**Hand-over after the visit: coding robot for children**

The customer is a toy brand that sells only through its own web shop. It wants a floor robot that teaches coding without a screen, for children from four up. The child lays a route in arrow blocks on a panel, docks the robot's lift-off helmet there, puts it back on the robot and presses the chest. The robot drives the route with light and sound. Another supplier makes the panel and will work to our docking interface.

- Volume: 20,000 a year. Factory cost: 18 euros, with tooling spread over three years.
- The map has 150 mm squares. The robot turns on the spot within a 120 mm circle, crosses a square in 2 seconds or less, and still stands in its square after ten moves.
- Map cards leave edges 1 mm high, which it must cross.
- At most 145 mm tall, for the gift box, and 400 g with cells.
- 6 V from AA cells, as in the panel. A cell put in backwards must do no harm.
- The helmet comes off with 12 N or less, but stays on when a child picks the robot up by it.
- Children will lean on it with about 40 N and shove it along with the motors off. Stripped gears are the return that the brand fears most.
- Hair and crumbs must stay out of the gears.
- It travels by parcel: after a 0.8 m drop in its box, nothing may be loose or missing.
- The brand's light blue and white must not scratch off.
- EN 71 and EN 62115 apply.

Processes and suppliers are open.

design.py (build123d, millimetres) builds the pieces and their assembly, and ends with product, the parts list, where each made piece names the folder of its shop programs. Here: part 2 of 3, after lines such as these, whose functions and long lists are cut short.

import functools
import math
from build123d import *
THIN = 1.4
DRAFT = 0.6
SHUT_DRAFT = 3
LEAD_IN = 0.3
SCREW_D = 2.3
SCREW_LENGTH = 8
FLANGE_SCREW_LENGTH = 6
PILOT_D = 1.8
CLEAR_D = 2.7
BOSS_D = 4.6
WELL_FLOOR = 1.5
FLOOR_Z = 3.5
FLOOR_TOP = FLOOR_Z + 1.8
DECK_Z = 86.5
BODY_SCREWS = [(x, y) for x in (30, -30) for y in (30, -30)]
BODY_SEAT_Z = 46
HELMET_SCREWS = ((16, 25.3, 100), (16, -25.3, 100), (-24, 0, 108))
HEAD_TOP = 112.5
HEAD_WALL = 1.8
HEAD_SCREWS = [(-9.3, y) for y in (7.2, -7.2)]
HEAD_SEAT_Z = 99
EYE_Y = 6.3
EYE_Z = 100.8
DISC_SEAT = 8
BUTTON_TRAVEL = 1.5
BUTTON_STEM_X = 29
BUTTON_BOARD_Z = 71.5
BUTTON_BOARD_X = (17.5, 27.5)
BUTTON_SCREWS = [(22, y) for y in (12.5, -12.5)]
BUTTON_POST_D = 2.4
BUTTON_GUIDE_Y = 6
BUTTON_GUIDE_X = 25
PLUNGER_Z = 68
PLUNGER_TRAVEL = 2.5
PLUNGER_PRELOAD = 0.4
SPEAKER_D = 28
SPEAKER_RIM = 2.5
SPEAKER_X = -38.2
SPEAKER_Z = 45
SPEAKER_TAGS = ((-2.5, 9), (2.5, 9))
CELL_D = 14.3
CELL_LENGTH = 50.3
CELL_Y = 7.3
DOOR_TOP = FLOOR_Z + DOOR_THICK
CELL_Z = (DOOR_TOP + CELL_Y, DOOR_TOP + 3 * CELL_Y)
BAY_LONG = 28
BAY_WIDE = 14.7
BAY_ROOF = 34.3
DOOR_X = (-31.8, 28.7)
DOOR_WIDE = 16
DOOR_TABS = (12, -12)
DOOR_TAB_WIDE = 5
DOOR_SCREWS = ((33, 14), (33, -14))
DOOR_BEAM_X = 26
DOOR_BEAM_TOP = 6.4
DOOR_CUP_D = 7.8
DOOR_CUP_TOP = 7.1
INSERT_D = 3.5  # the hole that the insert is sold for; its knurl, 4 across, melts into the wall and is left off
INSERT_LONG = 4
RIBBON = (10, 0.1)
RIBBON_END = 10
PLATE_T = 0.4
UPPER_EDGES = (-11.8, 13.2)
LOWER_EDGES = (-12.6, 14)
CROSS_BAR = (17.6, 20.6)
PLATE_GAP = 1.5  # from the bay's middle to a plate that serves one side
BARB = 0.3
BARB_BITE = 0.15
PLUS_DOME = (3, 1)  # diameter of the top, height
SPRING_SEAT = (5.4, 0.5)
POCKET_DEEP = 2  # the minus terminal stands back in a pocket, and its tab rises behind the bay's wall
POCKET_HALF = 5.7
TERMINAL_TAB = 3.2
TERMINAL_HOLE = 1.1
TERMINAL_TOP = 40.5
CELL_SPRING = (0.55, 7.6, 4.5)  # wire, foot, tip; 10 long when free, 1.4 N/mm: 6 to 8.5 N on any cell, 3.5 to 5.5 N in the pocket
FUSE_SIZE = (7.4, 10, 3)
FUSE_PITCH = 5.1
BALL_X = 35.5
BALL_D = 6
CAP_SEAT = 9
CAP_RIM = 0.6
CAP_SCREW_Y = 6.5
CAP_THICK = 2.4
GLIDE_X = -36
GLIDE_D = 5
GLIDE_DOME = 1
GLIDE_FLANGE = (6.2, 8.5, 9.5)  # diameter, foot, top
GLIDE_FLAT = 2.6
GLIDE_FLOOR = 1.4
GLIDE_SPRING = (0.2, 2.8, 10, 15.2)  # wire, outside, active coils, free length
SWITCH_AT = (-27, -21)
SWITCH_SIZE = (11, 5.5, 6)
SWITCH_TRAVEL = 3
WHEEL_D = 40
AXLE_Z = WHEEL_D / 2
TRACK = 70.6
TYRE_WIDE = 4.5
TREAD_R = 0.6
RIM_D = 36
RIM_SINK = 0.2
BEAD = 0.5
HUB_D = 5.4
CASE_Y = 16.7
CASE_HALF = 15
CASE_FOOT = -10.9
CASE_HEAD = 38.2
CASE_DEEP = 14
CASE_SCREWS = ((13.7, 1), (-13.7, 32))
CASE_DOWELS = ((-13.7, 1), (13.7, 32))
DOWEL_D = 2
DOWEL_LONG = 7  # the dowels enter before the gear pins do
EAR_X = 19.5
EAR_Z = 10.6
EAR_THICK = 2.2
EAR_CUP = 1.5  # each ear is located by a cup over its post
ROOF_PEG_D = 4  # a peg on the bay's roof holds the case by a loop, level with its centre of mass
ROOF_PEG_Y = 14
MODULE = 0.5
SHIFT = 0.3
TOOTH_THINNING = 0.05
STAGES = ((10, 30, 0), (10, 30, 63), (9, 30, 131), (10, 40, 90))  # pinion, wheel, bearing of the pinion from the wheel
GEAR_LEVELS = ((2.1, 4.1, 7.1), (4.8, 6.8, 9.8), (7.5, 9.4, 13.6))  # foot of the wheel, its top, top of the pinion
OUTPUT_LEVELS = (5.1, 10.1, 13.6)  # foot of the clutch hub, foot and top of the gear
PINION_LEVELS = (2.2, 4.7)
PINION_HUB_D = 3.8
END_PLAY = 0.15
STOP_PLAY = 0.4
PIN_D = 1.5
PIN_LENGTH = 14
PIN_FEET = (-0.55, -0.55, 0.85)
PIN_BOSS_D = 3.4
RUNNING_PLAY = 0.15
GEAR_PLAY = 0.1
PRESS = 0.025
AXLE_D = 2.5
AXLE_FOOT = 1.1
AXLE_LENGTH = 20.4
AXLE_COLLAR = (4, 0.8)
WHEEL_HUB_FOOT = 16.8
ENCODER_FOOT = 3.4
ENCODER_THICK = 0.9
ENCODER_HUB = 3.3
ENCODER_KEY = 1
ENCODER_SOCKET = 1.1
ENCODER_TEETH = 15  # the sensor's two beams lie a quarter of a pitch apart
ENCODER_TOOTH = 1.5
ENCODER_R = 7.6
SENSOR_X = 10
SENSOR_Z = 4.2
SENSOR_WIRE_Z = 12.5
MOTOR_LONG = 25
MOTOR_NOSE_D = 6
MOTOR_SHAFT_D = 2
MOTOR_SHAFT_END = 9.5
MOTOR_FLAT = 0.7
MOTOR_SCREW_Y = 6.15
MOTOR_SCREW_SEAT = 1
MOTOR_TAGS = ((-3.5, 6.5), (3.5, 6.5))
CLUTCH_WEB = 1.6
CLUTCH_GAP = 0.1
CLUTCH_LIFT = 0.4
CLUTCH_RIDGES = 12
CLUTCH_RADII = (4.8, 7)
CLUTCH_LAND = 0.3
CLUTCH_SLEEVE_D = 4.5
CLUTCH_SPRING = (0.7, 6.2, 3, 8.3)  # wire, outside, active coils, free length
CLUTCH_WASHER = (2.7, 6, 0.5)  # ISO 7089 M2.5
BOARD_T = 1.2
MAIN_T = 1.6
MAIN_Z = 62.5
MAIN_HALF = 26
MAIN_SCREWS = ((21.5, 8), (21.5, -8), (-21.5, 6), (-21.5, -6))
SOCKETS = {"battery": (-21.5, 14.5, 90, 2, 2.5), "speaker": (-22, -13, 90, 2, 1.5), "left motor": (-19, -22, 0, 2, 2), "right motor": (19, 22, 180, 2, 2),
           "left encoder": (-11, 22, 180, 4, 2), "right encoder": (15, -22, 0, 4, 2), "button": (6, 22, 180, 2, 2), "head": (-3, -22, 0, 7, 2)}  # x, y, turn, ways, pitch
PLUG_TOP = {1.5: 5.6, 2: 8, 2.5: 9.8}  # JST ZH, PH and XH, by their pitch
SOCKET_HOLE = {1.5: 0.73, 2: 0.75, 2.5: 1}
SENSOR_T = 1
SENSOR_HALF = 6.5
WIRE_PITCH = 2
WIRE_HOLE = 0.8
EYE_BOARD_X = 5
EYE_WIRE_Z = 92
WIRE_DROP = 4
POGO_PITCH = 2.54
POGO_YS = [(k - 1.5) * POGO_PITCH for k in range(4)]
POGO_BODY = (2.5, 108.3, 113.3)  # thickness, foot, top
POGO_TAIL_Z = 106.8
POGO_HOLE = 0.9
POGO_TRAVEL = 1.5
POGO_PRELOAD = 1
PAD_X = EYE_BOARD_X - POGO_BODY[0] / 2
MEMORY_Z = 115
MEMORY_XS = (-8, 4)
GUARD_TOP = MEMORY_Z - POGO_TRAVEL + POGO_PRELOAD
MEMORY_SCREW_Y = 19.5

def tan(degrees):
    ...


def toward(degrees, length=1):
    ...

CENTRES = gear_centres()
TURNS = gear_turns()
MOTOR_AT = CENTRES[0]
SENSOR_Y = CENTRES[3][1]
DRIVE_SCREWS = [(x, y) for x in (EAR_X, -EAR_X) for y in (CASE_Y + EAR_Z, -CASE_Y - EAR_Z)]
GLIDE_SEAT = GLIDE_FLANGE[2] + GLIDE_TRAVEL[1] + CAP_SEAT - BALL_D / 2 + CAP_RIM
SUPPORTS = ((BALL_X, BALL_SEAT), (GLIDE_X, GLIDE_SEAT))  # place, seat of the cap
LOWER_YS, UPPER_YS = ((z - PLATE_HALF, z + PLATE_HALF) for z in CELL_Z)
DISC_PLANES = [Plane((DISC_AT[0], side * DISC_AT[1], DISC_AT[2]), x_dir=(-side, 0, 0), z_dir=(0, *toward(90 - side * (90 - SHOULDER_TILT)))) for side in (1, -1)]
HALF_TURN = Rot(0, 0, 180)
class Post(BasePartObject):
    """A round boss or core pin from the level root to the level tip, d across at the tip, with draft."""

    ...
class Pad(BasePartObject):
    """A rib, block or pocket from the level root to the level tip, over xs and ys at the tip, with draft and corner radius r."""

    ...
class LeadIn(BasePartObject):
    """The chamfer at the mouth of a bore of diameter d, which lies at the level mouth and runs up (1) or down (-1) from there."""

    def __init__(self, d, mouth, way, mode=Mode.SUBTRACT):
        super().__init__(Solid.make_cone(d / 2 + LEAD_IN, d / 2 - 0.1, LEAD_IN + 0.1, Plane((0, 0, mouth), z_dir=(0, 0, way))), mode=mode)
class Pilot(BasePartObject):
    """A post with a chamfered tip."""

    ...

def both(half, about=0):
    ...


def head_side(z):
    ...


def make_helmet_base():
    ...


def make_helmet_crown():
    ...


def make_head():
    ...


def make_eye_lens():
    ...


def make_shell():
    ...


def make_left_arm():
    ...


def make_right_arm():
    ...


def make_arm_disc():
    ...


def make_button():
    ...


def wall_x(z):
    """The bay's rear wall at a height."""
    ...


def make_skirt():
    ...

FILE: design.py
@functools.cache
def make_battery_door():
    """Two tabs hook over the floor behind; a beam across the front joins the cups of the two screws."""
    with BuildPart() as part:
        Pad(DOOR_X, both(DOOR_WIDE), FLOOR_Z, DOOR_BEAM_TOP, r=1.2)
        for x, y in DOOR_SCREWS:
            Pad((DOOR_BEAM_X, x), both(DOOR_WIDE - abs(y), y), FLOOR_Z, DOOR_BEAM_TOP)
        Pad((DOOR_X[0] - 1, DOOR_BEAM_X - 0.02), both(DOOR_WIDE + 1), DOOR_BEAM_TOP + 1, DOOR_TOP, mode=Mode.SUBTRACT)
        Pad(both(BAY_LONG - 4), both(0.6), DOOR_TOP, DOOR_TOP + 2.5)
        with Locations(*DOOR_SCREWS):
            Post(DOOR_CUP_D - 0.1, FLOOR_Z, DOOR_CUP_TOP)
            Post(5.3, FLOOR_Z, DOOR_CUP_TOP - 1.3, mode=Mode.SUBTRACT)
            Post(CLEAR_D, FLOOR_Z, DOOR_CUP_TOP, draft=0, mode=Mode.SUBTRACT)
        with Locations(*[(0, y) for y in DOOR_TABS]):
            Pad((DOOR_X[0], DOOR_X[0] + 1.4), both(DOOR_TAB_WIDE / 2), DOOR_TOP, FLOOR_TOP + 1.4, draft=0)
            Pad((DOOR_X[0] - 1.6, DOOR_X[0]), both(DOOR_TAB_WIDE / 2), FLOOR_TOP + 0.03, FLOOR_TOP + 1.4, draft=0)
    return part.part


@functools.cache
def make_ball_cap():
    """In front its cup bears on the ball; behind, it seats the glide's spring and its rim stops the glide."""
    reach = CAP_SEAT - BALL_D / 2
    with BuildPart() as part:
        with BuildSketch():
            SlotCenterToCenter(2 * CAP_SCREW_Y, BALL_D + 0.6, rotation=90)
            with Locations(*[(0, y) for y in both(CAP_SCREW_Y)]):
                Circle(CLEAR_D / 2, mode=Mode.SUBTRACT)
        extrude(amount=CAP_THICK)
        Pilot(BALL_D + 0.1, 0, -reach - CAP_RIM)
        Post(3.2, CAP_THICK, -reach + 1.4, mode=Mode.SUBTRACT)
        with Locations((0, 0, -reach - BALL_D / 2 - 0.2)):
            Sphere(BALL_D / 2 + 0.2, mode=Mode.SUBTRACT)
    return part.part


@functools.cache
def make_glide():
    (flange, foot, top), r, hollow = GLIDE_FLANGE, GLIDE_D / 2, GLIDE_SPRING[1] / 2 + 0.1
    with BuildPart() as part:
        with BuildSketch(Plane.XZ):
            with BuildLine():
                TangentArc((0, 0), (r - 0.07, GLIDE_DOME), tangent=(1, 0))
                Polyline((r - 0.07, GLIDE_DOME), (r, foot), (flange / 2, foot), (flange / 2, top), (hollow + 0.08, top), (hollow, GLIDE_FLOOR), (0, GLIDE_FLOOR), (0, 0))
            make_face()
        revolve(axis=Axis.Z)
        # A flat keeps the gate clear of the socket
        Pad((GLIDE_FLAT, flange), both(flange), top + 0.5, foot - 0.5, draft=0, mode=Mode.SUBTRACT)
    return part.part


def coil(spring, fitted):
    """A coil spring, as a tube of its fitted length."""
    wire, r = spring[0], spring[1] / 2
    return turned((r - wire, 0), (r, 0), (r, fitted), (r - wire, fitted))


GLIDE_SPRING_TOP = GLIDE_SEAT - CAP_SEAT - 0.2 + math.sqrt((BALL_D / 2 + 0.2) ** 2 - (GLIDE_SPRING[1] / 2) ** 2)


def make_glide_spring():
    return coil(GLIDE_SPRING, GLIDE_SPRING_TOP - GLIDE_FLOOR)


# Battery contacts: flat plates that slide up the bay's ends in slots

def barbed(x, way, top):
    """An edge at x that faces way along X, from below up to top: two saw teeth bite into its slot when it is drawn back down."""
    crest, root = x + way * BARB_BITE, x + way * (BARB_BITE - BARB)
    return [(root, top - 2.6), (crest, top - 2.6), (crest, top - 2.3), (root, top - 1.4), (root, top - 1.2), (crest, top - 1.2), (crest, top - 0.9), (root, top)]


def plate_outline(edges, ys, between=()):
    """A plate with both edges barbed; between: further corners of its top edge, from right to left."""
    left, right = barbed(edges[0], -1, ys[1]), barbed(edges[1], 1, ys[1])
    return [(left[0][0], ys[0]), (right[0][0], ys[0]), *right, *between, *left[::-1]]


def solder_tab(x, foot):
    left, right = both(TERMINAL_TAB / 2, x)
    return [(right, foot), (right, TERMINAL_TOP - 0.6), (right - 0.6, TERMINAL_TOP), (left + 0.6, TERMINAL_TOP), (left, TERMINAL_TOP - 0.6), (left, foot)]


def cross_outline():
    """A bar from slot to slot, with the lower plus pad under it and the upper spring pad over it."""
    foot, top = CROSS_BAR
    left, right = barbed(LOWER_EDGES[0], -1, top), barbed(LOWER_EDGES[1], 1, top)
    pad = UPPER_EDGES[1] + BARB_BITE - BARB
    return [(left[0][0], LOWER_YS[0]), (-PLATE_GAP, LOWER_YS[0]), (-PLATE_GAP, foot), (right[0][0], foot), *right,
            (pad, top), (pad, UPPER_YS[1]), (PLATE_GAP, UPPER_YS[1]), (PLATE_GAP, top), *left[::-1]]


# Outline, embosses (place, size) and holes of each plate
LOWER_DOME, UPPER_DOME = (((-CELL_Y, z), PLUS_DOME) for z in CELL_Z)
LOWER_SEAT, UPPER_SEAT = (((CELL_Y, z), SPRING_SEAT) for z in CELL_Z)
UPPER_LINK = (plate_outline(UPPER_EDGES, UPPER_YS), (UPPER_DOME, UPPER_SEAT), ())
LOWER_LINK = (plate_outline(LOWER_EDGES, LOWER_YS), (LOWER_DOME, LOWER_SEAT), ())
CROSS_LINK = (cross_outline(), (LOWER_DOME, UPPER_SEAT), ())
PLUS_TERMINAL = (plate_outline((UPPER_EDGES[0], -PLATE_GAP), UPPER_YS, solder_tab(-CELL_Y, UPPER_YS[1])), (UPPER_DOME,), ((-CELL_Y, TERMINAL_TOP - TERMINAL_TAB / 2),))
MINUS_TERMINAL = (plate_outline(both(POCKET_HALF, CELL_Y), LOWER_YS, solder_tab(CELL_Y, LOWER_YS[1])), (LOWER_SEAT,), ((CELL_Y, TERMINAL_TOP - TERMINAL_TAB / 2),))


def contact_plate(outline, embosses, holes):
    with BuildPart() as part:
        with BuildSketch():
            Polygon(*outline, align=None)
            for place in holes:
                with Locations(place):
                    Circle(TERMINAL_HOLE / 2, mode=Mode.SUBTRACT)
        extrude(amount=PLATE_T)
        for place, (d, high) in embosses:
            with Locations(place):
                Post(d, PLATE_T, PLATE_T + high, draft=45)
                Post(d, 0, high, draft=45, mode=Mode.SUBTRACT)
    return part.part


def make_upper_link_contact():
    """Joins the two upper cells, in front."""
    return contact_plate(*UPPER_LINK)


def make_lower_link_contact():
    """Joins the two lower cells, in front."""
    return contact_plate(*LOWER_LINK)


def make_cross_contact():
    """Joins the lower right cell to the upper left one, behind."""
    return contact_plate(*CROSS_LINK)


def make_plus_terminal():
    """Its solder tab stands up through the bay's roof."""
    return contact_plate(*PLUS_TERMINAL)


def make_minus_terminal():
    """Its solder tab stands up through the roof of its pocket."""
    return contact_plate(*MINUS_TERMINAL)


# Drive

def gear_outline(teeth, shift):
    """An involute spur gear of 20 degrees, with a tooth on its X axis."""
    pitch = MODULE * teeth / 2
    base, root, tip = toward(20, pitch)[0], pitch + MODULE * (shift - 1.25), pitch + MODULE * (shift + 1)
    thick = MODULE * (math.pi / 2 + 2 * shift * tan(20)) - TOOTH_THINNING

    def flank(r, side, turn):
        pressure = math.acos(min(base / r, 1))
        half = thick / (2 * pitch) + tan(20) - math.radians(20) - math.tan(pressure) + pressure
        return toward(turn + side * math.degrees(half), r)

    start, edges = max(base, root), []
    radii = (start, (start + tip) / 2, tip)
    for k in range(teeth):
        turn, following = 360 * k / teeth, 360 * (k + 1) / teeth
        edges += [Edge.make_three_point_arc(*[flank(r, side, turn) for r in radii]) for side in (-1, 1)]
        edges += [Edge.make_line(flank(tip, -1, turn), flank(tip, 1, turn)), Edge.make_line(flank(root, 1, turn), flank(root, -1, following))]
        edges += [Edge.make_line(flank(root, side, turn), flank(start, side, turn)) for side in (-1, 1) if start > root + 0.01]
    return Face(Wire(edges))


def compound_gear(stage):
    """The wheel of one stage with the pinion of the next; z = 0 is the wheel's lower face."""
    foot, middle, top = GEAR_LEVELS[stage]
    with BuildPart() as part:
        with BuildSketch():
            add(gear_outline(STAGES[stage][1], -SHIFT))
        extrude(amount=middle - foot)
        with BuildSketch(Plane.XY.offset(middle - foot)):
            add(gear_outline(STAGES[stage + 1][0], SHIFT))
        extrude(amount=top - middle)
        Hole((PIN_D + GEAR_PLAY) / 2)
        LeadIn(PIN_D + GEAR_PLAY, 0, 1)
    return part.part


def encoder_hub(grow=0):
    """The two dogs by which the third gear turns the encoder disc."""
    with BuildSketch() as hub:
        Circle((ENCODER_HUB + grow) / 2)
        Rectangle(2 * ENCODER_HUB, ENCODER_KEY - grow, mode=Mode.SUBTRACT)
    return hub.sketch


@functools.cache
def make_first_gear():
    return compound_gear(0)


@functools.cache
def make_second_gear():
    return compound_gear(1)


@functools.cache
def make_third_gear():
    """Its keyed socket takes the encoder disc's dogs; the key between them stands full height, so that it drives them through all the end play."""
    play = 0.1
    with BuildPart() as mouth:
        LeadIn(ENCODER_HUB + play, 0, 1, mode=Mode.ADD)
        Pad(both(ENCODER_HUB), both((ENCODER_KEY - play) / 2), 0, ENCODER_SOCKET, draft=0, mode=Mode.SUBTRACT)
    with BuildPart() as part:
        add(compound_gear(2))
        with BuildSketch():
            add(encoder_hub(play))
        extrude(amount=ENCODER_SOCKET, mode=Mode.SUBTRACT)
        add(mouth.part, mode=Mode.SUBTRACT)
    return part.part


@functools.cache
def make_pinion():
    """The shaft's flat turns it, and a post of the lid keeps it on."""
    foot, top = PINION_LEVELS
    with BuildPart() as part:
        with BuildSketch():
            add(gear_outline(STAGES[0][0], SHIFT))
        extrude(amount=top - foot)
        Post(PINION_HUB_D, top - foot, MOTOR_SHAFT_END - foot)
        with BuildSketch():
            Circle((MOTOR_SHAFT_D - PRESS) / 2)
            with Locations((MOTOR_FLAT, 0)):
                Rectangle(1, MOTOR_SHAFT_D, align=(Align.MIN, Align.CENTER), mode=Mode.SUBTRACT)
        extrude(amount=MOTOR_SHAFT_END - foot, mode=Mode.SUBTRACT)
        chamfer(part.faces().sort_by(Axis.Z)[0].inner_wires()[0].edges(), 0.3)
    return part.part


def clutch_ridges(radii, relief=0):
    """The radial ridges of the clutch, with flanks at 45 degrees; z = 0 is the output gear's lower face."""
    top, tip = CLUTCH_WEB + CLUTCH_GAP, CLUTCH_WEB - CLUTCH_LIFT - relief
    land, root = CLUTCH_LAND / 2 - relief, CLUTCH_LAND / 2 + CLUTCH_LIFT + CLUTCH_GAP
    with BuildPart() as ridge:
        with BuildSketch(Plane.YZ.offset(radii[0])):
            Polygon((-land, tip), (land, tip), (root, top), (-root, top), align=None)
        extrude(amount=radii[1] - radii[0])
    with BuildPart() as part:
        with PolarLocations(0, CLUTCH_RIDGES):
            add(ridge.part)
    return part.part


@functools.cache
def make_output_gear():
    """It is loose on the clutch hub's sleeve; the floor of its recess has a groove for each ridge."""
    _, foot, top = OUTPUT_LEVELS
    inner, outer = CLUTCH_RADII
    with BuildPart() as part:
        with BuildSketch():
            add(gear_outline(STAGES[3][1], -SHIFT))
        extrude(amount=top - foot)
        Post(2 * outer + 0.9, top - foot, CLUTCH_WEB, mode=Mode.SUBTRACT)
        add(clutch_ridges((inner - 0.2, outer + 0.2), 0.05), mode=Mode.SUBTRACT)
        Hole((CLUTCH_SLEEVE_D + RUNNING_PLAY) / 2)
        LeadIn(CLUTCH_SLEEVE_D + RUNNING_PLAY, CLUTCH_WEB, -1)
    return part.part


@functools.cache
def make_clutch_hub():
    """It is pressed on the axle's knurl, down to the washer; z = 0 is the output gear's lower face."""
    hub, foot, top = OUTPUT_LEVELS
    face = CLUTCH_WEB + CLUTCH_GAP
    with BuildPart() as part:
        Post(2 * CLUTCH_RADII[1] + 0.3, face, top - foot)
        Post(CLUTCH_SLEEVE_D - 0.15, face, hub - foot)
        add(clutch_ridges(CLUTCH_RADII))
        Hole((AXLE_D - PRESS) / 2)
        LeadIn(AXLE_D - PRESS, hub - foot, 1)
    return part.part


@functools.cache
def make_clutch_spring():
    return coil(CLUTCH_SPRING, OUTPUT_LEVELS[1] - OUTPUT_LEVELS[0])


@functools.cache
def make_encoder_disc():
    shoulder = GEAR_LEVELS[2][0] - ENCODER_FOOT
    with BuildPart() as part:
        with BuildSketch():
            Circle(ENCODER_R - 1.7)
            with PolarLocations(ENCODER_R - 1, ENCODER_TEETH):
                Rectangle(2, ENCODER_TOOTH)
        extrude(amount=ENCODER_THICK)
        Post(ENCODER_HUB, 0, shoulder, draft=0)
        with BuildSketch(Plane.XY.offset(shoulder)):
            add(encoder_hub())
        extrude(amount=ENCODER_SOCKET - 0.1)
        chamfer(part.edges().group_by(Axis.Z)[-1].filter_by(GeomType.LINE), LEAD_IN)
        Hole((PIN_D + GEAR_PLAY) / 2)
        LeadIn(PIN_D + GEAR_PLAY, 0, 1)
    return part.part


@functools.cache
def make_axle():
    with BuildPart() as part:
        with BuildSketch(Plane.XZ):
            Polygon(*axle_profile(), align=None)
        revolve(axis=Axis.Z)
    return part.part


def axle_profile():
    """A wire with chamfered ends and a headed collar on which the clutch's washer stops; it is knurled under clutch hub and wheel."""
    r, collar_r, top = AXLE_D / 2, AXLE_COLLAR[0] / 2, OUTPUT_LEVELS[0] - CLUTCH_WASHER[2] - AXLE_FOOT
    foot = top - AXLE_COLLAR[1]
    return [(0, 0), (r - 0.3, 0), (r, 0.3), (r, foot), (collar_r - 0.2, foot), (collar_r, foot + 0.2), (collar_r, top - 0.2), (collar_r - 0.2, top), (r, top), (r, AXLE_LENGTH - 0.3), (r - 0.3, AXLE_LENGTH), (0, AXLE_LENGTH)]


def case_outline(grow):
    with BuildSketch() as outline:
        with Locations((0, (CASE_FOOT + CASE_HEAD) / 2)):
            Rectangle(2 * (CASE_HALF + grow), CASE_HEAD - CASE_FOOT + 2 * grow)
        fillet(outline.vertices().group_by(Axis.Y)[0], 10 + grow)
        fillet(outline.vertices().group_by(Axis.Y)[-1], 5 + grow)
    return outline.sketch


def wire_notch(beyond=1):
    """The way out for the sensor's wires."""
    return Pad((CASE_HALF - 1, CASE_HALF + THIN + beyond), both(2 * WIRE_PITCH, SENSOR_Y), CASE_DEEP + 1, SENSOR_WIRE_Z - 0.8, draft=SHUT_DRAFT, mode=Mode.PRIVATE)


def mounting_holes(start):
    """The cups and screw holes of the case's ears, and the hole of its loop; all run along Y from start."""
    with BuildPart() as part:
        for x, long in zip(both(EAR_X), (0.1, 0.4)):
            with Locations(Plane.XZ * Pos(x, EAR_Z)):
                Pad(both(BOSS_D / 2 + long / 2 + 0.01), both(BOSS_D / 2 + 0.05), -start, 0, r=BOSS_D / 2 + 0.04, draft=0)
                Post(CLEAR_D, 0, -EAR_THICK - 0.1, draft=0)
        with Locations(Plane.XZ * Pos(0, ROOF_PEG_Y - CASE_Y)):
            Post(ROOF_PEG_D + 0.3, -start, AXLE_Z - BAY_ROOF - THIN - EAR_THICK - 0.5, draft=0)
    return part.part


@functools.cache
def make_gear_case():
    lean = CASE_DEEP * tan(DRAFT)
    seats = (GEAR_LEVELS[0][0], GEAR_LEVELS[1][0], ENCODER_FOOT)
    with BuildPart() as part:
        with BuildSketch(Plane.XY.offset(CASE_DEEP)):
            add(case_outline(THIN + lean))
        extrude(amount=-CASE_DEEP, taper=DRAFT)
        with BuildSketch(Plane.XY.offset(CASE_DEEP)):
            add(case_outline(lean))
        extrude(amount=THIN - CASE_DEEP, taper=DRAFT, mode=Mode.SUBTRACT)
        # Pin and axle bearings
        for centre, seat, foot in zip(CENTRES[1:4], seats, PIN_FEET):
            with Locations(centre):
                Post(PIN_BOSS_D, THIN, seat - END_PLAY)
                if foot < 0:
                    Post(PIN_BOSS_D, 0, foot - 1)
                Post(PIN_D + 0.02, seat, foot, draft=0, mode=Mode.SUBTRACT)
                LeadIn(PIN_D + 0.02, seat - END_PLAY, -1)
        thrust = OUTPUT_LEVELS[0] - CLUTCH_WASHER[2] - AXLE_COLLAR[1] - END_PLAY
        Post(HUB_D, THIN, thrust)
        Post(AXLE_D + RUNNING_PLAY, CASE_DEEP, AXLE_FOOT - 0.2, draft=0, mode=Mode.SUBTRACT)
        LeadIn(AXLE_D + RUNNING_PLAY, thrust, -1)
        # Motor seat
        with Locations(MOTOR_AT):
            Post(MOTOR_NOSE_D + 0.1, THIN, 0, draft=0, mode=Mode.SUBTRACT)
            LeadIn(MOTOR_NOSE_D + 0.1, 0, 1)
            with Locations(*[(0, y) for y in both(MOTOR_SCREW_Y)]):
                Post(2.3, THIN, 0, draft=0, mode=Mode.SUBTRACT)
                Post(4.4, THIN, MOTOR_SCREW_SEAT, mode=Mode.SUBTRACT)
        # Guides for the sensor board
        with Locations((SENSOR_X + SENSOR_T / 2, SENSOR_Y)):
            for y in both(SENSOR_HALF + 0.3):
                Pad(both(1.7), both(1, y), THIN, 8.4)
            Pad(both(SENSOR_T / 2 + 0.1), both(SENSOR_HALF + 0.2), 9, THIN, mode=Mode.SUBTRACT)
        add(wire_notch(), mode=Mode.SUBTRACT)
        # Bosses for the lid's screws and dowels
        with Locations(*CASE_SCREWS, *CASE_DOWELS):
            Post(BOSS_D, THIN, CASE_DEEP)
        with Locations(*CASE_SCREWS):
            Post(PILOT_D - 0.25, CASE_DEEP, THIN, mode=Mode.SUBTRACT)
        near, far = (Vector(place) for place in CASE_DOWELS)
        with Locations(near):
            Post(DOWEL_D - 0.2, CASE_DEEP, THIN, mode=Mode.SUBTRACT)
        with Locations(Pos(far) * Rot(0, 0, (far - near).get_angle(Vector(1, 0)))):
            Pad(both(DOWEL_D / 2 + 0.15), both(DOWEL_D / 2 - 0.1), CASE_DEEP, THIN, r=0.8, mode=Mode.SUBTRACT)
        # Ears that stand on the chassis, one with a round cup and one with a long one, and the loop for the peg on the bay's roof
        lean, loop = (CASE_DEEP - EAR_Z) * tan(DRAFT), BAY_ROOF + THIN + 0.3 - AXLE_Z
        for side in (1, -1):
            Pad((side * (CASE_HALF + 1), side * (EAR_X + 3.6)), (lean - EAR_CUP, EAR_THICK - lean), CASE_DEEP, 2 * EAR_Z - CASE_DEEP)
        Pad(both(ROOF_PEG_D / 2 + THIN), (loop, loop + EAR_THICK), 0, ROOF_PEG_Y - CASE_Y - ROOF_PEG_D / 2 - THIN, r=0.5)
        add(mounting_holes(-EAR_CUP - 0.1), mode=Mode.SUBTRACT)
    return part.part


@functools.cache
def make_gear_lid():
    with BuildPart() as part:
        with BuildSketch():
            add(case_outline(THIN + CASE_DEEP * tan(DRAFT)))
        extrude(amount=THIN, taper=DRAFT)
        for centre, (_, _, top), foot in zip(CENTRES[1:4], GEAR_LEVELS, PIN_FEET):
            end = foot + PIN_LENGTH + STOP_PLAY - CASE_DEEP
            with Locations(centre):
                Post(PIN_BOSS_D + 0.2, 0, top + END_PLAY - CASE_DEEP)
                if end > 0:
                    Post(PIN_BOSS_D + 0.2, THIN, end + 1)
                Post(PIN_D + 0.12, -CASE_DEEP, end, draft=0, mode=Mode.SUBTRACT)
                LeadIn(PIN_D + 0.12, top + END_PLAY - CASE_DEEP, 1)
        with Locations(MOTOR_AT):
            Post(PIN_BOSS_D - 0.4, 0, MOTOR_SHAFT_END + STOP_PLAY - CASE_DEEP)
        Post(HUB_D, 0, OUTPUT_LEVELS[2] + END_PLAY - CASE_DEEP)
        Post(HUB_D, THIN, WHEEL_HUB_FOOT - STOP_PLAY - CASE_DEEP)
        Hole((AXLE_D + RUNNING_PLAY) / 2)
        LeadIn(AXLE_D + RUNNING_PLAY, OUTPUT_LEVELS[2] + END_PLAY - CASE_DEEP, 1)
        with Locations(*CASE_SCREWS):
            Hole(CLEAR_D / 2)
        with Locations(*CASE_DOWELS):
            Pilot(DOWEL_D - 2 * DOWEL_LONG * tan(DRAFT), 0, -DOWEL_LONG)
    return part.part


@functools.cache
def make_wheel():
    """z = 0 is the tyre's inboard face."""
    inboard = TRACK / 2 - TYRE_WIDE / 2 - CASE_Y
    hub, floor, middle = WHEEL_HUB_FOOT - inboard, AXLE_FOOT + AXLE_LENGTH - inboard, TYRE_WIDE / 2
    rim, face, bore = RIM_D / 2, TYRE_WIDE - RIM_SINK, (AXLE_D - PRESS) / 2
    web = face - THIN
    with BuildPart() as part:
        with BuildSketch(Plane.XZ):
            Polygon((0, floor), (bore, floor), (bore, hub + 0.3), (bore + 0.3, hub), (HUB_D / 2, hub), (HUB_D / 2 + 0.05, web), (rim - THIN - 0.06, web), (rim - THIN, RIM_SINK), (rim, RIM_SINK),
                    (rim, middle - 1), (rim + BEAD, middle - 0.5), (rim + BEAD, middle + 0.5), (rim, middle + 1), (rim, face),
                    (HUB_D / 2 + 0.5, face), (HUB_D / 2 - 0.3, floor + 1), (0, floor + 1), align=None)
        revolve(axis=Axis.Z)
        with PolarLocations(0, 6):
            Pad((HUB_D / 2 - 0.5, rim - 1), both(0.45), web, web - 1.3)
    return part.part


@functools.cache
def make_tyre():
    """It is moulded over the wheel's rim and bead, so that the mould alone sets the rolling diameter."""
    bore, tread, middle = RIM_D / 2, WHEEL_D / 2, TYRE_WIDE / 2
    with BuildPart() as part:
        with BuildSketch(Plane.XZ) as section:
            Polygon((bore, 0), (tread, 0), (tread, TYRE_WIDE), (bore, TYRE_WIDE), (bore, middle + 1), (bore + BEAD, middle + 0.5), (bore + BEAD, middle - 0.5), (bore, middle - 1), align=None)
            fillet(section.vertices().group_by(Axis.X)[-1], TREAD_R)
        revolve(axis=Axis.Z)
    return part.part


# Bare boards

def bare_board(outline, thick, holes):
    """holes: (diameter, places)."""
    with BuildPart() as part:
        with BuildSketch():
            add(outline)
            for d, places in holes:
                with Locations(*places):
                    Circle(d / 2, mode=Mode.SUBTRACT)
        extrude(amount=thick)
    return part.part


def board_outline(corners, r=1):
    with BuildSketch() as outline:
        Polygon(*corners, align=None)
        fillet(outline.vertices(), r)
    return outline.sketch


def corners_of(xs, ys):
    return [(xs[0], ys[0]), (xs[1], ys[0]), (xs[1], ys[1]), (xs[0], ys[1])]


def row(count, pitch):
    return [(k - (count - 1) / 2) * pitch for k in range(count)]


def socket_pins(name):
    x, y, turn, ways, pitch = SOCKETS[name]
    return [(x + toward(turn, along)[0], y + toward(turn, along)[1]) for along in row(ways, pitch)]


EYE_BOARD_TOP = HEAD_TOP - HEAD_WALL - STOP_PLAY
MAIN_CORNERS = corners_of(both(MAIN_HALF), both(MAIN_HALF))
SENSOR_CORNERS = corners_of((THIN, CASE_DEEP - 0.3), both(SENSOR_HALF))
EYE_CORNERS = [(side * (head_side(z) - HEAD_WALL - 0.2), z - EYE_Z) for side, z in ((-1, DECK_Z), (1, DECK_Z), (1, EYE_BOARD_TOP), (-1, EYE_BOARD_TOP))]
MEMORY_CORNERS = corners_of(MEMORY_XS, both(MEMORY_SCREW_Y + 3.5))
BUTTON_BOARD_MID = sum(BUTTON_BOARD_X) / 2
BUTTON_BACK, BUTTON_FRONT, BUTTON_SLOT_END = (x - BUTTON_BOARD_MID for x in (*BUTTON_BOARD_X, BUTTON_GUIDE_X - BUTTON_TRAVEL))
BUTTON_SLOTS = [corner for near, far in (both(BUTTON_POST_D / 2 + 0.2, y) for y in both(BUTTON_GUIDE_Y))
                for corner in ((BUTTON_FRONT, near), (BUTTON_SLOT_END, near), (BUTTON_SLOT_END, far), (BUTTON_FRONT, far))]
BUTTON_CORNERS = [(BUTTON_BACK, -16), (BUTTON_FRONT, -16), *BUTTON_SLOTS, (BUTTON_FRONT, 16), (BUTTON_BACK, 16)]
BUTTON_HOLES = [(x - BUTTON_BOARD_MID, y) for x, y in BUTTON_SCREWS]
PUSH_PINS = [(1.5, y) for y in both(2.25)]
BUTTON_WIRES = [(-3, 6 + y) for y in row(2, WIRE_PITCH)]
SENSOR_WIRES = [(SENSOR_WIRE_Z, y) for y in row(4, WIRE_PITCH)]
EYE_WIRES = [(y, EYE_WIRE_Z - EYE_Z) for y in row(7, WIRE_PITCH)]
LED_PINS = [(y + leg, 0) for y in both(EYE_Y) for leg in both(1.27)]
POGO_PINS = [(y, POGO_TAIL_Z - EYE_Z) for y in POGO_YS]


@functools.cache
def make_main_board():
    sockets = [(SOCKET_HOLE[SOCKETS[name][-1]], socket_pins(name)) for name in SOCKETS]
    return bare_board(board_outline(MAIN_CORNERS, 3), MAIN_T, [(CLEAR_D, MAIN_SCREWS), *sockets])


@functools.cache
def make_sensor_board():
    return bare_board(board_outline(SENSOR_CORNERS, 0.5), SENSOR_T, [(WIRE_HOLE, SENSOR_WIRES)])


@functools.cache
def make_eye_board():
    return bare_board(board_outline(EYE_CORNERS), BOARD_T, [(WIRE_HOLE, EYE_WIRES), (0.9, LED_PINS), (POGO_HOLE, POGO_PINS)])


@functools.cache
def make_button_board():
    return bare_board(board_outline(BUTTON_CORNERS, 0.5), BOARD_T, [(CLEAR_D, BUTTON_HOLES), (1, PUSH_PINS), (WIRE_HOLE, BUTTON_WIRES)])


@functools.cache
def make_memory_board():
    return bare_board(board_outline(MEMORY_CORNERS), BOARD_T, [(CLEAR_D, [(0, y) for y in both(MEMORY_SCREW_Y)])])



def turned(*profile):
    with BuildPart() as part:
        with BuildSketch(Plane.XZ):
            Polygon(*profile, align=None)
        revolve(axis=Axis.Z)
    return part.part


def screw(d, length, head_d, head, point, flange=None):
    """A pan head screw with a cross recess; point is the length and end radius of its tip."""
    foot = [(flange / 2, 0), (flange / 2, 0.6), (head_d / 2, 0.6)] if flange else [(head_d / 2, 0)]
    with BuildPart() as part:
        add(turned((0, -length), (point[1], -length), (d / 2, point[0] - length), (d / 2, 0), *foot, (head_d / 2, head * 0.55), (head_d / 3, head), (0, head)))
        with PolarLocations(0, 2, angular_range=180):
            Pad(both(d / 4), both(0.22), head, head * 0.4, draft=0, mode=Mode.SUBTRACT)
    return part.part


@functools.cache
def make_screw():
    return screw(SCREW_D, SCREW_LENGTH, 4.4, 1.9, (1.84, 0.25))


@functools.cache
def make_flange_screw():
    return screw(SCREW_D, FLANGE_SCREW_LENGTH, 4.2, 1.9, (0.8, 0.7), flange=7.5)


@functools.cache
def make_motor_screw():
    return screw(2, 3, 4, 1.6, (0.24, 0.75))


@functools.cache
def make_door_screw():
    return screw(2.5, 10, 5, 2.1, (0.3, 0.95))


def make_retaining_washer():
    return turned((1.25, 0), (2.4, 0), (2.4, 0.4), (1.25, 0.4))


def make_insert():
    return turned((1.25, -INSERT_LONG), (INSERT_D / 2, -INSERT_LONG), (INSERT_D / 2, 0), (1.25, 0))


@functools.cache
def make_clutch_washer():
    bore, d, thick = CLUTCH_WASHER
    return turned((bore / 2, 0), (d / 2, 0), (d / 2, thick), (bore / 2, thick))

@functools.cache
def make_gear_pin():
    r = PIN_D / 2
    return turned((0, 0), (r - 0.15, 0), (r, 0.15), (r, PIN_LENGTH - 0.15), (r - 0.15, PIN_LENGTH), (0, PIN_LENGTH))


@functools.cache
def make_ball():
    with BuildPart() as part:
        Sphere(BALL_D / 2)
    return part.part


@functools.cache
def make_cell():
    r, shoulder = CELL_D / 2, CELL_LENGTH - 1.2
    return turned((0, 0), (r - 0.4, 0), (r, 0.5), (r, shoulder - 0.5), (r - 0.4, shoulder), (2.55, shoulder), (2.55, CELL_LENGTH), (0, CELL_LENGTH))


def make_cell_spring(back=0):
    """A conical spring, as a cone of its fitted length; its foot is soldered round the seat of its plate."""
    wire, foot, tip = CELL_SPRING
    long = back - 2 * wall_x(CELL_Z[0]) - 2 * PLATE_T - PLUS_DOME[1] - CELL_LENGTH
    return turned((foot / 2 - wire, 0), (foot / 2, 0), (tip / 2, long), (tip / 2 - wire, long))


def make_fuse():
    """One leg is soldered to the plus terminal's tab, so that no lead lies ahead of it; in the frame of the plates."""
    wide, high, thick = FUSE_SIZE
    with BuildPart() as part:
        with BuildSketch():
            with Locations((-FUSE_PITCH / 2, 3)):
                RectangleRounded(wide, high, 1.5, align=(Align.CENTER, Align.MIN))
        extrude(amount=thick / 2, both=True)
        with Locations(*[Plane.XZ * Pos(x, 0) for x in (0, -FUSE_PITCH)]):
            Post(0.5, 3, -4, draft=0)
    return part.part


def make_ribbon():
    """Glued to one wall of the bay, it lies over the upper cells and draws all four out; its tail is folded under the lower ones."""
    wide, thick = RIBBON
    side, roof, door, rib = BAY_WIDE - thick / 2, BAY_ROOF - thick / 2, DOOR_TOP + thick / 2, DOOR_TOP + 2.8
    mouth = side + (BAY_ROOF - DOOR_TOP) * tan(DRAFT)
    with BuildPart() as part:
        with BuildSketch(Plane.YZ):
            with BuildLine():
                FilletPolyline((mouth, door), (side, roof), (-side, roof), (-mouth, door), (-1.6, door), (-0.8, rib), (0.8, rib), (1.6, door), (RIBBON_END, door), radius=0.4)
            trace(line_width=thick)
        extrude(amount=wide / 2, both=True)
    return part.part


@functools.cache
def make_motor():
    """A 130 can, with two tapped holes and a bore for its shaft: z = 0 is its front face."""
    with BuildPart() as part:
        with BuildSketch():
            Circle(10)
            Rectangle(15, 20, mode=Mode.INTERSECT)
        extrude(amount=-MOTOR_LONG)
        Post(MOTOR_NOSE_D, 0, 1.6, draft=0)
        Post(10, -MOTOR_LONG, -MOTOR_LONG - 2, draft=0)
        with Locations(*MOTOR_TAGS):
            Pad(both(0.8), both(0.15), -MOTOR_LONG, -MOTOR_LONG - 2.5, draft=0)
        Post(13.4, -4.5, -19.5, draft=0, mode=Mode.SUBTRACT)
        Post(MOTOR_SHAFT_D + 0.04, 2, -MOTOR_LONG - 2, draft=0, mode=Mode.SUBTRACT)
        with Locations(*[(0, y) for y in both(MOTOR_SCREW_Y)]):
            Post(2, 0, -3, draft=0, mode=Mode.SUBTRACT)
    return part.part


@functools.cache
def make_motor_rotor():
    r = MOTOR_SHAFT_D / 2
    with BuildPart() as part:
        add(turned((0, -MOTOR_LONG - 2), (r, -MOTOR_LONG - 2), (r, -19.4), (6.3, -19.4), (6.3, -4.6), (r, -4.6), (r, MOTOR_SHAFT_END), (0, MOTOR_SHAFT_END)))
        Pad((MOTOR_FLAT, r), both(r), MOTOR_SHAFT_END, PINION_LEVELS[0], draft=0, mode=Mode.SUBTRACT)
    return part.part


@functools.cache
def make_suppressor():
    """A disc capacitor across the motor's tags."""
    (x0, y), (x1, _) = MOTOR_TAGS
    with BuildPart() as part:
        with Locations((0, y + 1.2, -MOTOR_LONG - 1.5)):
            Cylinder(1.4, 1.6)
        Pad((x0 - 0.6, x1 + 0.6), (y + 0.15, y + 0.6), -MOTOR_LONG - 1.2, -MOTOR_LONG - 1.7, draft=0)
    return part.part


@functools.cache
def make_photo_sensor():
    """A slotted sensor with two channels, 0.8 apart; the slot is 3 wide."""
    with BuildPart() as part:
        Pad(both(2.75), both(2), 0, 4, draft=0)
        Pad(both(1.5), both(3), 4, 1.2, draft=0, mode=Mode.SUBTRACT)
    return part.part


@functools.cache
def make_led():
    with BuildPart() as part:
        Post(3, 0, 5.16, draft=0)
        fillet(part.edges().sort_by(Axis.Z)[-1], 1.45)
        Post(3.8, 0, 1, draft=0)
        with Locations(*[(x, 0) for x in both(1.27)]):
            Pad(both(0.25), both(0.25), 0, -4, draft=0)
    return part.part


@functools.cache
def make_speaker():
    r = SPEAKER_D / 2
    with BuildPart() as part:
        add(turned((0, 1), (5, 1.6), (r - 1.8, 0.4), (r - 1.8, 0), (r, 0), (r, SPEAKER_RIM), (r - 3, SPEAKER_RIM), (7.5, 3.6), (6.5, 3.6), (6.5, 5.2), (0, 5.2)))
        with Locations(*SPEAKER_TAGS):
            Pad(both(1), both(1), SPEAKER_RIM, 4, draft=0)
    return part.part


@functools.cache
def make_power_switch():
    """z = 0 is the face from which the knob stands down."""
    long, wide, high = SWITCH_SIZE
    with BuildPart() as part:
        Pad(both(long / 2), both(wide / 2), 0, high, draft=0)
        with Locations(*[(x, 0) for x in row(3, 2.5)]):
            Pad(both(0.25), both(0.5), high, high + 3, draft=0)
        Pad(both(2.5 + SWITCH_TRAVEL / 2), both(2.05), 0.5, 3.1, draft=0, mode=Mode.SUBTRACT)
        Pad(both(1.6 + SWITCH_TRAVEL / 2), both(1.6), 0, 1, draft=0, mode=Mode.SUBTRACT)
    return part.part


@functools.cache
def make_power_knob():
    with BuildPart() as part:
        Pad(both(2.5), both(2), 0.55, 3.05, draft=0)
        Pad(both(1.5), both(1.5), 1, -3, draft=0)
    return part.part


@functools.cache
def make_push_switch():
    """It hangs under the button board, in that board's frame."""
    level = PLUNGER_Z - BUTTON_BOARD_Z
    with BuildPart() as part:
        Pad((-1, 4), both(3.2), 0, -6, draft=0)
        with Locations(*PUSH_PINS):
            Pad(both(0.2), both(0.35), 0, BOARD_T + 1.2, draft=0)
        with Locations(Plane.YZ * Pos(0, level)):
            Post(3.1, 3, 4, draft=0, mode=Mode.SUBTRACT)
            Post(4.1, 2 + PLUNGER_PRELOAD - PLUNGER_TRAVEL, 3 + PLUNGER_PRELOAD, draft=0, mode=Mode.SUBTRACT)
    return part.part


@functools.cache
def make_push_plunger():
    with BuildPart() as part:
        with Locations(Plane.YZ * Pos(0, PLUNGER_Z - BUTTON_BOARD_Z)):
            Post(4, 2, 3, draft=0)
            Post(3, 3, BUTTON_STEM_X - BUTTON_BOARD_MID, draft=0)
    return part.part


def make_helmet_connector():
    """Four barrels in one housing, which lies on the eye board's back; z = 0 is the level of its tails."""
    thick, foot, top = POGO_BODY
    mouth, floor = GUARD_TOP - 0.2 - POGO_TAIL_Z, MEMORY_Z - 4 - POGO_TRAVEL + POGO_PRELOAD - POGO_TAIL_Z
    with BuildPart() as part:
        Pad(both(thick / 2), both(2 * POGO_PITCH), foot - POGO_TAIL_Z, top - POGO_TAIL_Z, draft=0)
        with Locations(*[(0, y) for y in POGO_YS]):
            Post(1.6, top - POGO_TAIL_Z, mouth, draft=0)
            Pad(both(0.25), both(0.25), foot - POGO_TAIL_Z, -0.25, draft=0)
            Pad((0, thick / 2 + BOARD_T + 1), both(0.25), 0.25, -0.25, draft=0)
            Post(1.24, floor, floor + POGO_TRAVEL + 1, draft=0, mode=Mode.SUBTRACT)
            Post(0.94, floor, mouth, draft=0, mode=Mode.SUBTRACT)
    return part.part


@functools.cache
def make_contact_pin():
    """z = 0 is its tip."""
    return turned((0, -4), (0.6, -4), (0.6, -3), (0.45, -3), (0.45, -0.3), (0.2, 0), (0, 0))


def plug_block(ways, pitch):
    """Half length and the two sides of a JST ZH, PH or XH plug, from its row of pins."""
    return (ways - 1) * pitch / 2 + 0.7 * pitch, (-1.1 * pitch, 0.6 * pitch)


@functools.cache
def make_socket(ways, pitch=2):
    half, (back, front) = plug_block(ways, pitch)
    with BuildPart() as part:
        Pad(both(half + 0.55), (back - 0.55, front + 0.5), 0, 2 + 2 * pitch, draft=0)
        Pad(both(half), (back, front), 2 + 2 * pitch, 1.5, draft=0, mode=Mode.SUBTRACT)
        Pad(both(half - 0.7 * pitch), (front, front + 0.5), 2 + 2 * pitch, 2.5, draft=0, mode=Mode.SUBTRACT)
        with Locations(*[(x, 0) for x in row(ways, pitch)]):
            Post(0.5, -3.4, 5, draft=0)
    return part.part


@functools.cache
def make_plug(ways, pitch=2):
    half, (back, front) = plug_block(ways, pitch)
    with BuildPart() as part:
        Pad(both(half + 0.02), (back - 0.02, front + 0.02), 1.5, PLUG_TOP[pitch], draft=0)
        Pad(both(half - 0.75 * pitch), (front, front + 0.5), 2.6, PLUG_TOP[pitch], draft=0)
        with Locations(*[(x, 0) for x in row(ways, pitch)]):
            Post(0.5, 1.5, 5.2, draft=0, mode=Mode.SUBTRACT)
    return part.part


# Places. The left drive comes first

DRIVES = [Rot(0, 0, turn) * Location(Plane.XZ.shift_origin((0, 0, AXLE_Z)).offset(CASE_Y)) for turn in (180, 0)]
SENSOR_PLACE = Location(Plane((SENSOR_X + SENSOR_T, SENSOR_Y, 0), x_dir=(0, 0, 1), z_dir=(-1, 0, 0)))
WHEEL_PLACE = Pos(0, 0, TRACK / 2 - TYRE_WIDE / 2 - CASE_Y)
EYE_PLACE = Pos(EYE_BOARD_X, 0, EYE_Z) * Location(Plane.YZ)
BUTTON_PLACE = Pos(BUTTON_BOARD_MID, 0, BUTTON_BOARD_Z)
SPEAKER_PLACE = Pos(SPEAKER_X, 0, SPEAKER_Z) * Location(Plane.YZ)
SOCKET_PLACES = {name: Pos(x, y, MAIN_Z + MAIN_T) * Rot(0, 0, turn) for name, (x, y, turn, _, _) in SOCKETS.items()}
MEMORY_PLACE = Pos(PAD_X, 0, MEMORY_Z) * HALF_TURN
REAR_WALL = Location(Plane((wall_x(0), 0, 0), x_dir=(0, 1, 0), z_dir=(1, 0, -tan(DRAFT))))
FRONT_WALL = HALF_TURN * REAR_WALL
POCKET_WALL = REAR_WALL * Pos(0, 0, -POCKET_DEEP)
FUSE_PLACE = REAR_WALL * Pos(-CELL_Y, TERMINAL_TOP, PLATE_T + 0.25)
CELLS = [(way * (-wall_x(z) - PLATE_T - PLUS_DOME[1] - 0.03 - CELL_LENGTH), way * CELL_Y, z, way) for way in (-1, 1) for z in CELL_Z]  # its minus end, and where its plus points along x
FROM_BELOW = Rot(180, 0, 0)


def gear_place(shaft, level):
    return Pos(*CENTRES[shaft], level) * Rot(0, 0, TURNS[shaft])


# Wiring

WIRE_D = 0.9
WIRE_BEND = 3.4
WIRE_TOP = 76
BUTTON_LOOP = ((15.5, -20), (8, -20), (8, 12))
HEAD_LOOP = (-19, 20, -14)  # x of its back, y of its left and right runs
DECK_CLIPS = ((EYE_BOARD_X - WIRE_DROP, 13), (BUTTON_LOOP[1][0], -12))  # they hold the loops clear of the button and the screws, and relieve the solder joints
SUPPLY_LANE = -25.4


def wire(colour, *corners):
    """A lead from corner to corner, each one rounded."""
    points = [Vector(corner) for corner in corners]
    ways = [(b - a).normalized() for a, b in zip(points, points[1:])]
    through = [(points[0], ways[0])]
    for corner, before, after in zip(points[1:], ways, ways[1:]):
        back = WIRE_BEND * tan(before.get_angle(after) / 2)
        through += [(corner - before * back, before), (corner + after * back, after)]
    through.append((points[-1], ways[-1]))
    return {"d": WIRE_D, "finish": f"{colour} plastic", "through": [["frame", *[[round(c, 3) for c in v] for v in pair]] for pair in through]}


def into_plug(pin, top=WIRE_TOP, pitch=2):
    return (*pin, top), (*pin, MAIN_Z + MAIN_T + PLUG_TOP[pitch])


def harness():
    leads, edge = [], MAIN_HALF + 3.2
    # Supply: plus through the fuse and the switch, minus straight to the board
    (x, y), pins, level = SWITCH_AT, FLOOR_TOP + SWITCH_SIZE[2] + 3, TERMINAL_TOP - 1
    (plus, minus), pitch, top = socket_pins("battery"), SOCKETS["battery"][-1], WIRE_TOP + 1.5
    fuse, tab = (FUSE_PLACE * Pos(-FUSE_PITCH, -2)).position, (POCKET_WALL * Pos(CELL_Y, TERMINAL_TOP, PLATE_T / 2)).position
    leads.append(wire("red", fuse, (x, y, fuse.Z), (x, y, pins)))
    leads.append(wire("red", (x + 2.5, y, pins), (x + 2.5, y, level), (SUPPLY_LANE, -10, level), (SUPPLY_LANE, plus[1], level), (-edge, plus[1], 56), (-edge, plus[1], top), *into_plug(plus, top, pitch)))
    leads.append(wire("black", tab, (tab.X, tab.Y, 44.5), (-edge, minus[1], 44.5), (-edge, minus[1], top), *into_plug(minus, top, pitch)))
    for name, side in (("left", -1), ("right", 1)):
        for (dx, dz), pin, lane, colour in zip(MOTOR_TAGS[::-1], socket_pins(f"{name} motor"), (14.3, 15.4), ("red", "black")):
            x, z = side * (MOTOR_AT[0] + dx), AXLE_Z + MOTOR_AT[1] + dz
            leads.append(wire(colour, (x, side * (MOTOR_LONG + 2.5 - CASE_Y), z), (x, side * lane, z), (pin[0], side * lane, z), (pin[0], side * edge, z), (pin[0], side * edge, WIRE_TOP), *into_plug(pin)))
        for k, ((_, dz), pin, colour) in enumerate(zip(SENSOR_WIRES[::-1], socket_pins(f"{name} encoder"), ("red", "yellow", "green", "black"))):
            x, y, z = side * (20.2 + k), -side * (CASE_Y + SENSOR_WIRE_Z), AXLE_Z + SENSOR_Y + dz
            leads.append(wire(colour, (side * (SENSOR_X + SENSOR_T), y, z), (x, y, z), (x, y, 59), (pin[0], y, 69), (pin[0], y, WIRE_TOP), *into_plug(pin)))
    for (y, dz), pin, colour in zip(SPEAKER_TAGS, socket_pins("speaker"), ("white", "blue")):
        z = SPEAKER_Z + dz
        leads.append(wire(colour, (SPEAKER_X + 4, y, z), (-edge, y, z), (-edge, pin[1], 66), (-edge, pin[1], WIRE_TOP), *into_plug(pin, pitch=SOCKETS["speaker"][-1])))
    # The shell's leads lie in loops under the deck, long enough to lift the shell and pull their plugs
    for k, ((dx, y), pin, colour) in enumerate(zip(BUTTON_WIRES[::-1], socket_pins("button"), ("white", "black"))):
        x, z = BUTTON_BOARD_MID + dx, WIRE_TOP + 5 - k
        leads.append(wire(colour, (x, y, BUTTON_BOARD_Z + BOARD_T), *[(*corner, z) for corner in ((x, y), *BUTTON_LOOP, (pin[0], pin[1] - 7))], *into_plug(pin, z)))
    for k, ((y, _), pin, colour) in enumerate(zip(EYE_WIRES, socket_pins("head")[::-1], ("white", "grey", "black", "red", "green", "yellow", "black"))):
        x, z, (back, left, right) = EYE_BOARD_X - WIRE_DROP, WIRE_TOP + k, HEAD_LOOP
        loop = ((x, y), (x, left), (back, left), (back, right), (pin[0], right))
        leads.append(wire(colour, (EYE_BOARD_X, y, EYE_WIRE_Z), (x, y, EYE_WIRE_Z), *[(*corner, z) for corner in loop], *into_plug(pin, z)))
    return leads


def copies(name, *numbers):
    return [f"{name}-{number}" for number in numbers]


def put(names, way=None, travel=None):
    return {"put": names, **({"from": list(way), "travel": travel} if way else {})}


UP, DOWN, FORWARD, BACKWARD = (0, 0, 1), (0, 0, -1), (1, 0, 0), (-1, 0, 0)
SIDES = ((1, "left", 1), (2, "right", -1))  # copy, name, sign of y


def drive_steps(n, side):
    out, inward = (0, side, 0), (0, -side, 0)
    return [
        put([f"Gear case-{n}"]),
        put(copies("Gear pin", 3 * n - 2, 3 * n - 1, 3 * n), out, 20),
        {"group": f"motor {n}", "steps": [put([f"Motor-{n}", f"Motor rotor-{n}"]), put([f"Suppressor-{n}"], UP, 10)]},
        put([f"@motor {n}"], inward, 15),
        put(copies("Motor screw", 2 * n - 1, 2 * n), out, 20),
        put([f"Pinion-{n}"], out, 15),  # it is wider than the motor's seat, and is pressed on with the shaft's rear end on an anvil
        {"group": f"sensor {n}", "steps": [put([f"Sensor board-{n}"]), put([f"Photo sensor-{n}"], (side, 0, 0), 10)]},
        put([f"@sensor {n}", f"Encoder disc-{n}"], out, 20),
        put([f"First gear-{n}"], out, 20),
        put([f"Second gear-{n}"], out, 20),
        put([f"Third gear-{n}"], out, 20),
        {"group": f"axle {n}", "steps": [put([f"Axle-{n}"]), *[put([f"{piece}-{n}"], out, 20) for piece in ("Clutch washer", "Clutch spring", "Output gear", "Clutch hub")]]},
        put([f"@axle {n}"], out, 20),
        put([f"Gear lid-{n}"], out, 15),  # teeth and bearings are greased first
        put(copies("Lid screw", 2 * n - 1, 2 * n), out, 15),
        {"group": f"wheel {n}", "steps": [put([f"Wheel-{n}"]), put([f"Tyre-{n}"], out, 10)]},  # in the tyre's mould
        put([f"@wheel {n}"], out, 15),
    ]


def gear_train(n, name, side):
    """The hinges and meshes from one wheel back to its motor."""
    shafts = [f"{name} {shaft}" for shaft in ("rotor", "first gear", "second gear", "third gear", "wheel")]
    gears = [f"{gear}-{n}" for gear in ("Pinion", "First gear", "Second gear", "Third gear", "Output gear")]
    joints = [{"name": shaft, "type": "hinge", "on": "frame", "moves": shaft, "at": [-side * x, side * (CASE_Y + CASE_DEEP / 2), AXLE_Z + z], "axis": [0, 1, 0]} for shaft, (x, z) in zip(shafts, CENTRES)]
    couples = [{"follows": shafts[k], "drive": shafts[k + 1], "ratio": -wheel / pinion, "between": gears[k:k + 2]} for k, (pinion, wheel, _) in enumerate(STAGES)]
    return joints[::-1], couples[::-1]


BLUE, WHITE, GREY, BLACK = "#35b2fa plastic", "white plastic", "#d8dadd plastic", "black plastic"
MAP_STEP = 150

if __name__ == "__main__":
    assembly = Compound(children=[
        Location() * make_skirt(),  # Skirt-1
        Location() * make_shell(),  # Shell-1
        Location() * make_head(),  # Head-1
        Location() * make_eye_lens(),  # Eye lens-1
        Location() * make_helmet_base(),  # Helmet base-1
        Location() * make_helmet_crown(),  # Helmet crown-1
        Location() * make_left_arm(),  # Left arm-1
        Location() * make_right_arm(),  # Right arm-1
        *[Location(plane) * make_arm_disc() for plane in DISC_PLANES],  # Arm disc
        Location() * make_button(),  # Button-1
        Location() * make_battery_door(),  # Battery door-1
        Pos(BALL_X, 0, BALL_D / 2) * make_ball(),  # Ball-1
        Pos(GLIDE_X, 0, 0) * make_glide(),  # Glide-1
        Pos(GLIDE_X, 0, GLIDE_FLOOR) * make_glide_spring(),  # Glide spring-1
        *[Pos(x, 0, seat) * make_ball_cap() for x, seat in SUPPORTS],  # Ball cap
        FRONT_WALL * make_upper_link_contact(),  # Upper link contact-1
        FRONT_WALL * make_lower_link_contact(),  # Lower link contact-1
        REAR_WALL * make_cross_contact(),  # Cross contact-1
        REAR_WALL * make_plus_terminal(),  # Plus terminal-1
        POCKET_WALL * make_minus_terminal(),  # Minus terminal-1
        *[wall * Pos(CELL_Y, z, PLATE_T) * make_cell_spring() for wall, z in ((FRONT_WALL, CELL_Z[1]), (FRONT_WALL, CELL_Z[0]), (REAR_WALL, CELL_Z[1]))],  # Cell spring
        POCKET_WALL * Pos(CELL_Y, CELL_Z[0], PLATE_T) * make_cell_spring(POCKET_DEEP),  # Pocket spring-1
        FUSE_PLACE * make_fuse(),  # Fuse-1
        *[Pos(x, y, z) * Rot(0, way * 90, 0) * make_cell() for x, y, z, way in CELLS],  # Cell
        Location() * make_ribbon(),  # Ribbon-1
        Pos(*SWITCH_AT, FLOOR_TOP) * make_power_switch(),  # Power switch-1
        Pos(*SWITCH_AT, FLOOR_TOP) * Pos(SWITCH_TRAVEL / 2, 0) * make_power_knob(),  # Power knob-1
        *[drive * make_gear_case() for drive in DRIVES],  # Gear case
        *[drive * Pos(0, 0, CASE_DEEP) * make_gear_lid() for drive in DRIVES],  # Gear lid
        *[drive * Pos(*MOTOR_AT) * make_motor() for drive in DRIVES],  # Motor
        *[drive * Pos(*MOTOR_AT) * make_motor_rotor() for drive in DRIVES],  # Motor rotor
        *[drive * Pos(*MOTOR_AT) * make_suppressor() for drive in DRIVES],  # Suppressor
        *[drive * gear_place(0, PINION_LEVELS[0]) * make_pinion() for drive in DRIVES],  # Pinion
        *[drive * gear_place(1, GEAR_LEVELS[0][0]) * make_first_gear() for drive in DRIVES],  # First gear
        *[drive * gear_place(2, GEAR_LEVELS[1][0]) * make_second_gear() for drive in DRIVES],  # Second gear
        *[drive * gear_place(3, GEAR_LEVELS[2][0]) * make_third_gear() for drive in DRIVES],  # Third gear
        *[drive * gear_place(3, ENCODER_FOOT) * make_encoder_disc() for drive in DRIVES],  # Encoder disc
        *[drive * gear_place(4, OUTPUT_LEVELS[1]) * make_output_gear() for drive in DRIVES],  # Output gear
        *[drive * gear_place(4, OUTPUT_LEVELS[1]) * make_clutch_hub() for drive in DRIVES],  # Clutch hub
        *[drive * Pos(0, 0, OUTPUT_LEVELS[0]) * make_clutch_spring() for drive in DRIVES],  # Clutch spring
        *[drive * Pos(0, 0, OUTPUT_LEVELS[0] - CLUTCH_WASHER[2]) * make_clutch_washer() for drive in DRIVES],  # Clutch washer
        *[drive * Pos(*centre, foot) * make_gear_pin() for drive in DRIVES for centre, foot in zip(CENTRES[1:4], PIN_FEET)],  # Gear pin
        *[drive * Pos(0, 0, AXLE_FOOT) * make_axle() for drive in DRIVES],  # Axle
        *[drive * WHEEL_PLACE * make_wheel() for drive in DRIVES],  # Wheel
        *[drive * WHEEL_PLACE * make_tyre() for drive in DRIVES],  # Tyre
        *[drive * SENSOR_PLACE * make_sensor_board() for drive in DRIVES],  # Sensor board
        *[drive * SENSOR_PLACE * Pos(SENSOR_Z, 0, SENSOR_T) * make_photo_sensor() for drive in DRIVES],  # Photo sensor
        Pos(0, 0, MAIN_Z) * make_main_board(),  # Main board-1
        SOCKET_PLACES["battery"] * make_socket(2, 2.5),  # Battery socket-1
        SOCKET_PLACES["battery"] * make_plug(2, 2.5),  # Battery plug-1
        SOCKET_PLACES["speaker"] * make_socket(2, 1.5),  # Speaker socket-1
        SOCKET_PLACES["speaker"] * make_plug(2, 1.5),  # Speaker plug-1
        *[SOCKET_PLACES[name] * make_socket(2) for name in ("left motor", "right motor", "button")],  # Two-way socket
        *[SOCKET_PLACES[name] * make_plug(2) for name in ("left motor", "right motor", "button")],  # Two-way plug
        *[SOCKET_PLACES[name] * make_socket(4) for name in ("left encoder", "right encoder")],  # Encoder socket
        *[SOCKET_PLACES[name] * make_plug(4) for name in ("left encoder", "right encoder")],  # Encoder plug
        SOCKET_PLACES["head"] * make_socket(7),  # Head socket-1
        SOCKET_PLACES["head"] * make_plug(7),  # Head plug-1
        EYE_PLACE * make_eye_board(),  # Eye board-1
        *[EYE_PLACE * Pos(y, 0, BOARD_T) * make_led() for y in both(EYE_Y)],  # Eye LED
        Pos(PAD_X, 0, POGO_TAIL_Z) * make_helmet_connector(),  # Helmet connector-1
        *[Pos(PAD_X, y, MEMORY_Z) * make_contact_pin() for y in POGO_YS],  # Contact pin
        MEMORY_PLACE * make_memory_board(),  # Memory board-1
        BUTTON_PLACE * make_button_board(),  # Button board-1
        BUTTON_PLACE * make_push_switch(),  # Push switch-1
        BUTTON_PLACE * make_push_plunger(),  # Push plunger-1
        SPEAKER_PLACE * make_speaker(),  # Speaker-1
        *[Pos(x, y, BODY_SEAT_Z - WELL_FLOOR) * FROM_BELOW * make_screw() for x, y in BODY_SCREWS],  # Body screw
        *[Pos(x, y, HEAD_SEAT_Z - WELL_FLOOR) * FROM_BELOW * make_screw() for x, y in HEAD_SCREWS],  # Head screw
        *[Pos(x, y, seat - WELL_FLOOR) * FROM_BELOW * make_screw() for x, y, seat in HELMET_SCREWS],  # Helmet screw
        *[Pos(PAD_X, y, MEMORY_Z) * FROM_BELOW * make_screw() for y in both(MEMORY_SCREW_Y)],  # Memory board screw
        *[Pos(x, y, BUTTON_BOARD_Z) * FROM_BELOW * make_screw() for x, y in BUTTON_SCREWS],  # Button board screw
        *[Pos(x, y, MAIN_Z + MAIN_T) * make_screw() for x, y in MAIN_SCREWS],  # Main board screw
        *[Pos(x, y, AXLE_Z + EAR_THICK) * make_screw() for x, y in DRIVE_SCREWS],  # Drive screw
        *[Pos(x, y, seat + CAP_THICK) * make_screw() for x, seat in SUPPORTS for y in both(CAP_SCREW_Y)],  # Cap screw
        *[drive * Pos(x, y, CASE_DEEP + THIN) * make_screw() for drive in DRIVES for x, y in CASE_SCREWS],  # Lid screw
        *[drive * Pos(*MOTOR_AT) * Pos(0, y, MOTOR_SCREW_SEAT) * make_motor_screw() for drive in DRIVES for y in both(MOTOR_SCREW_Y)],  # Motor screw
        *[Location(plane.offset(-DISC_SEAT)) * FROM_BELOW * make_flange_screw() for plane in DISC_PLANES],  # Arm screw
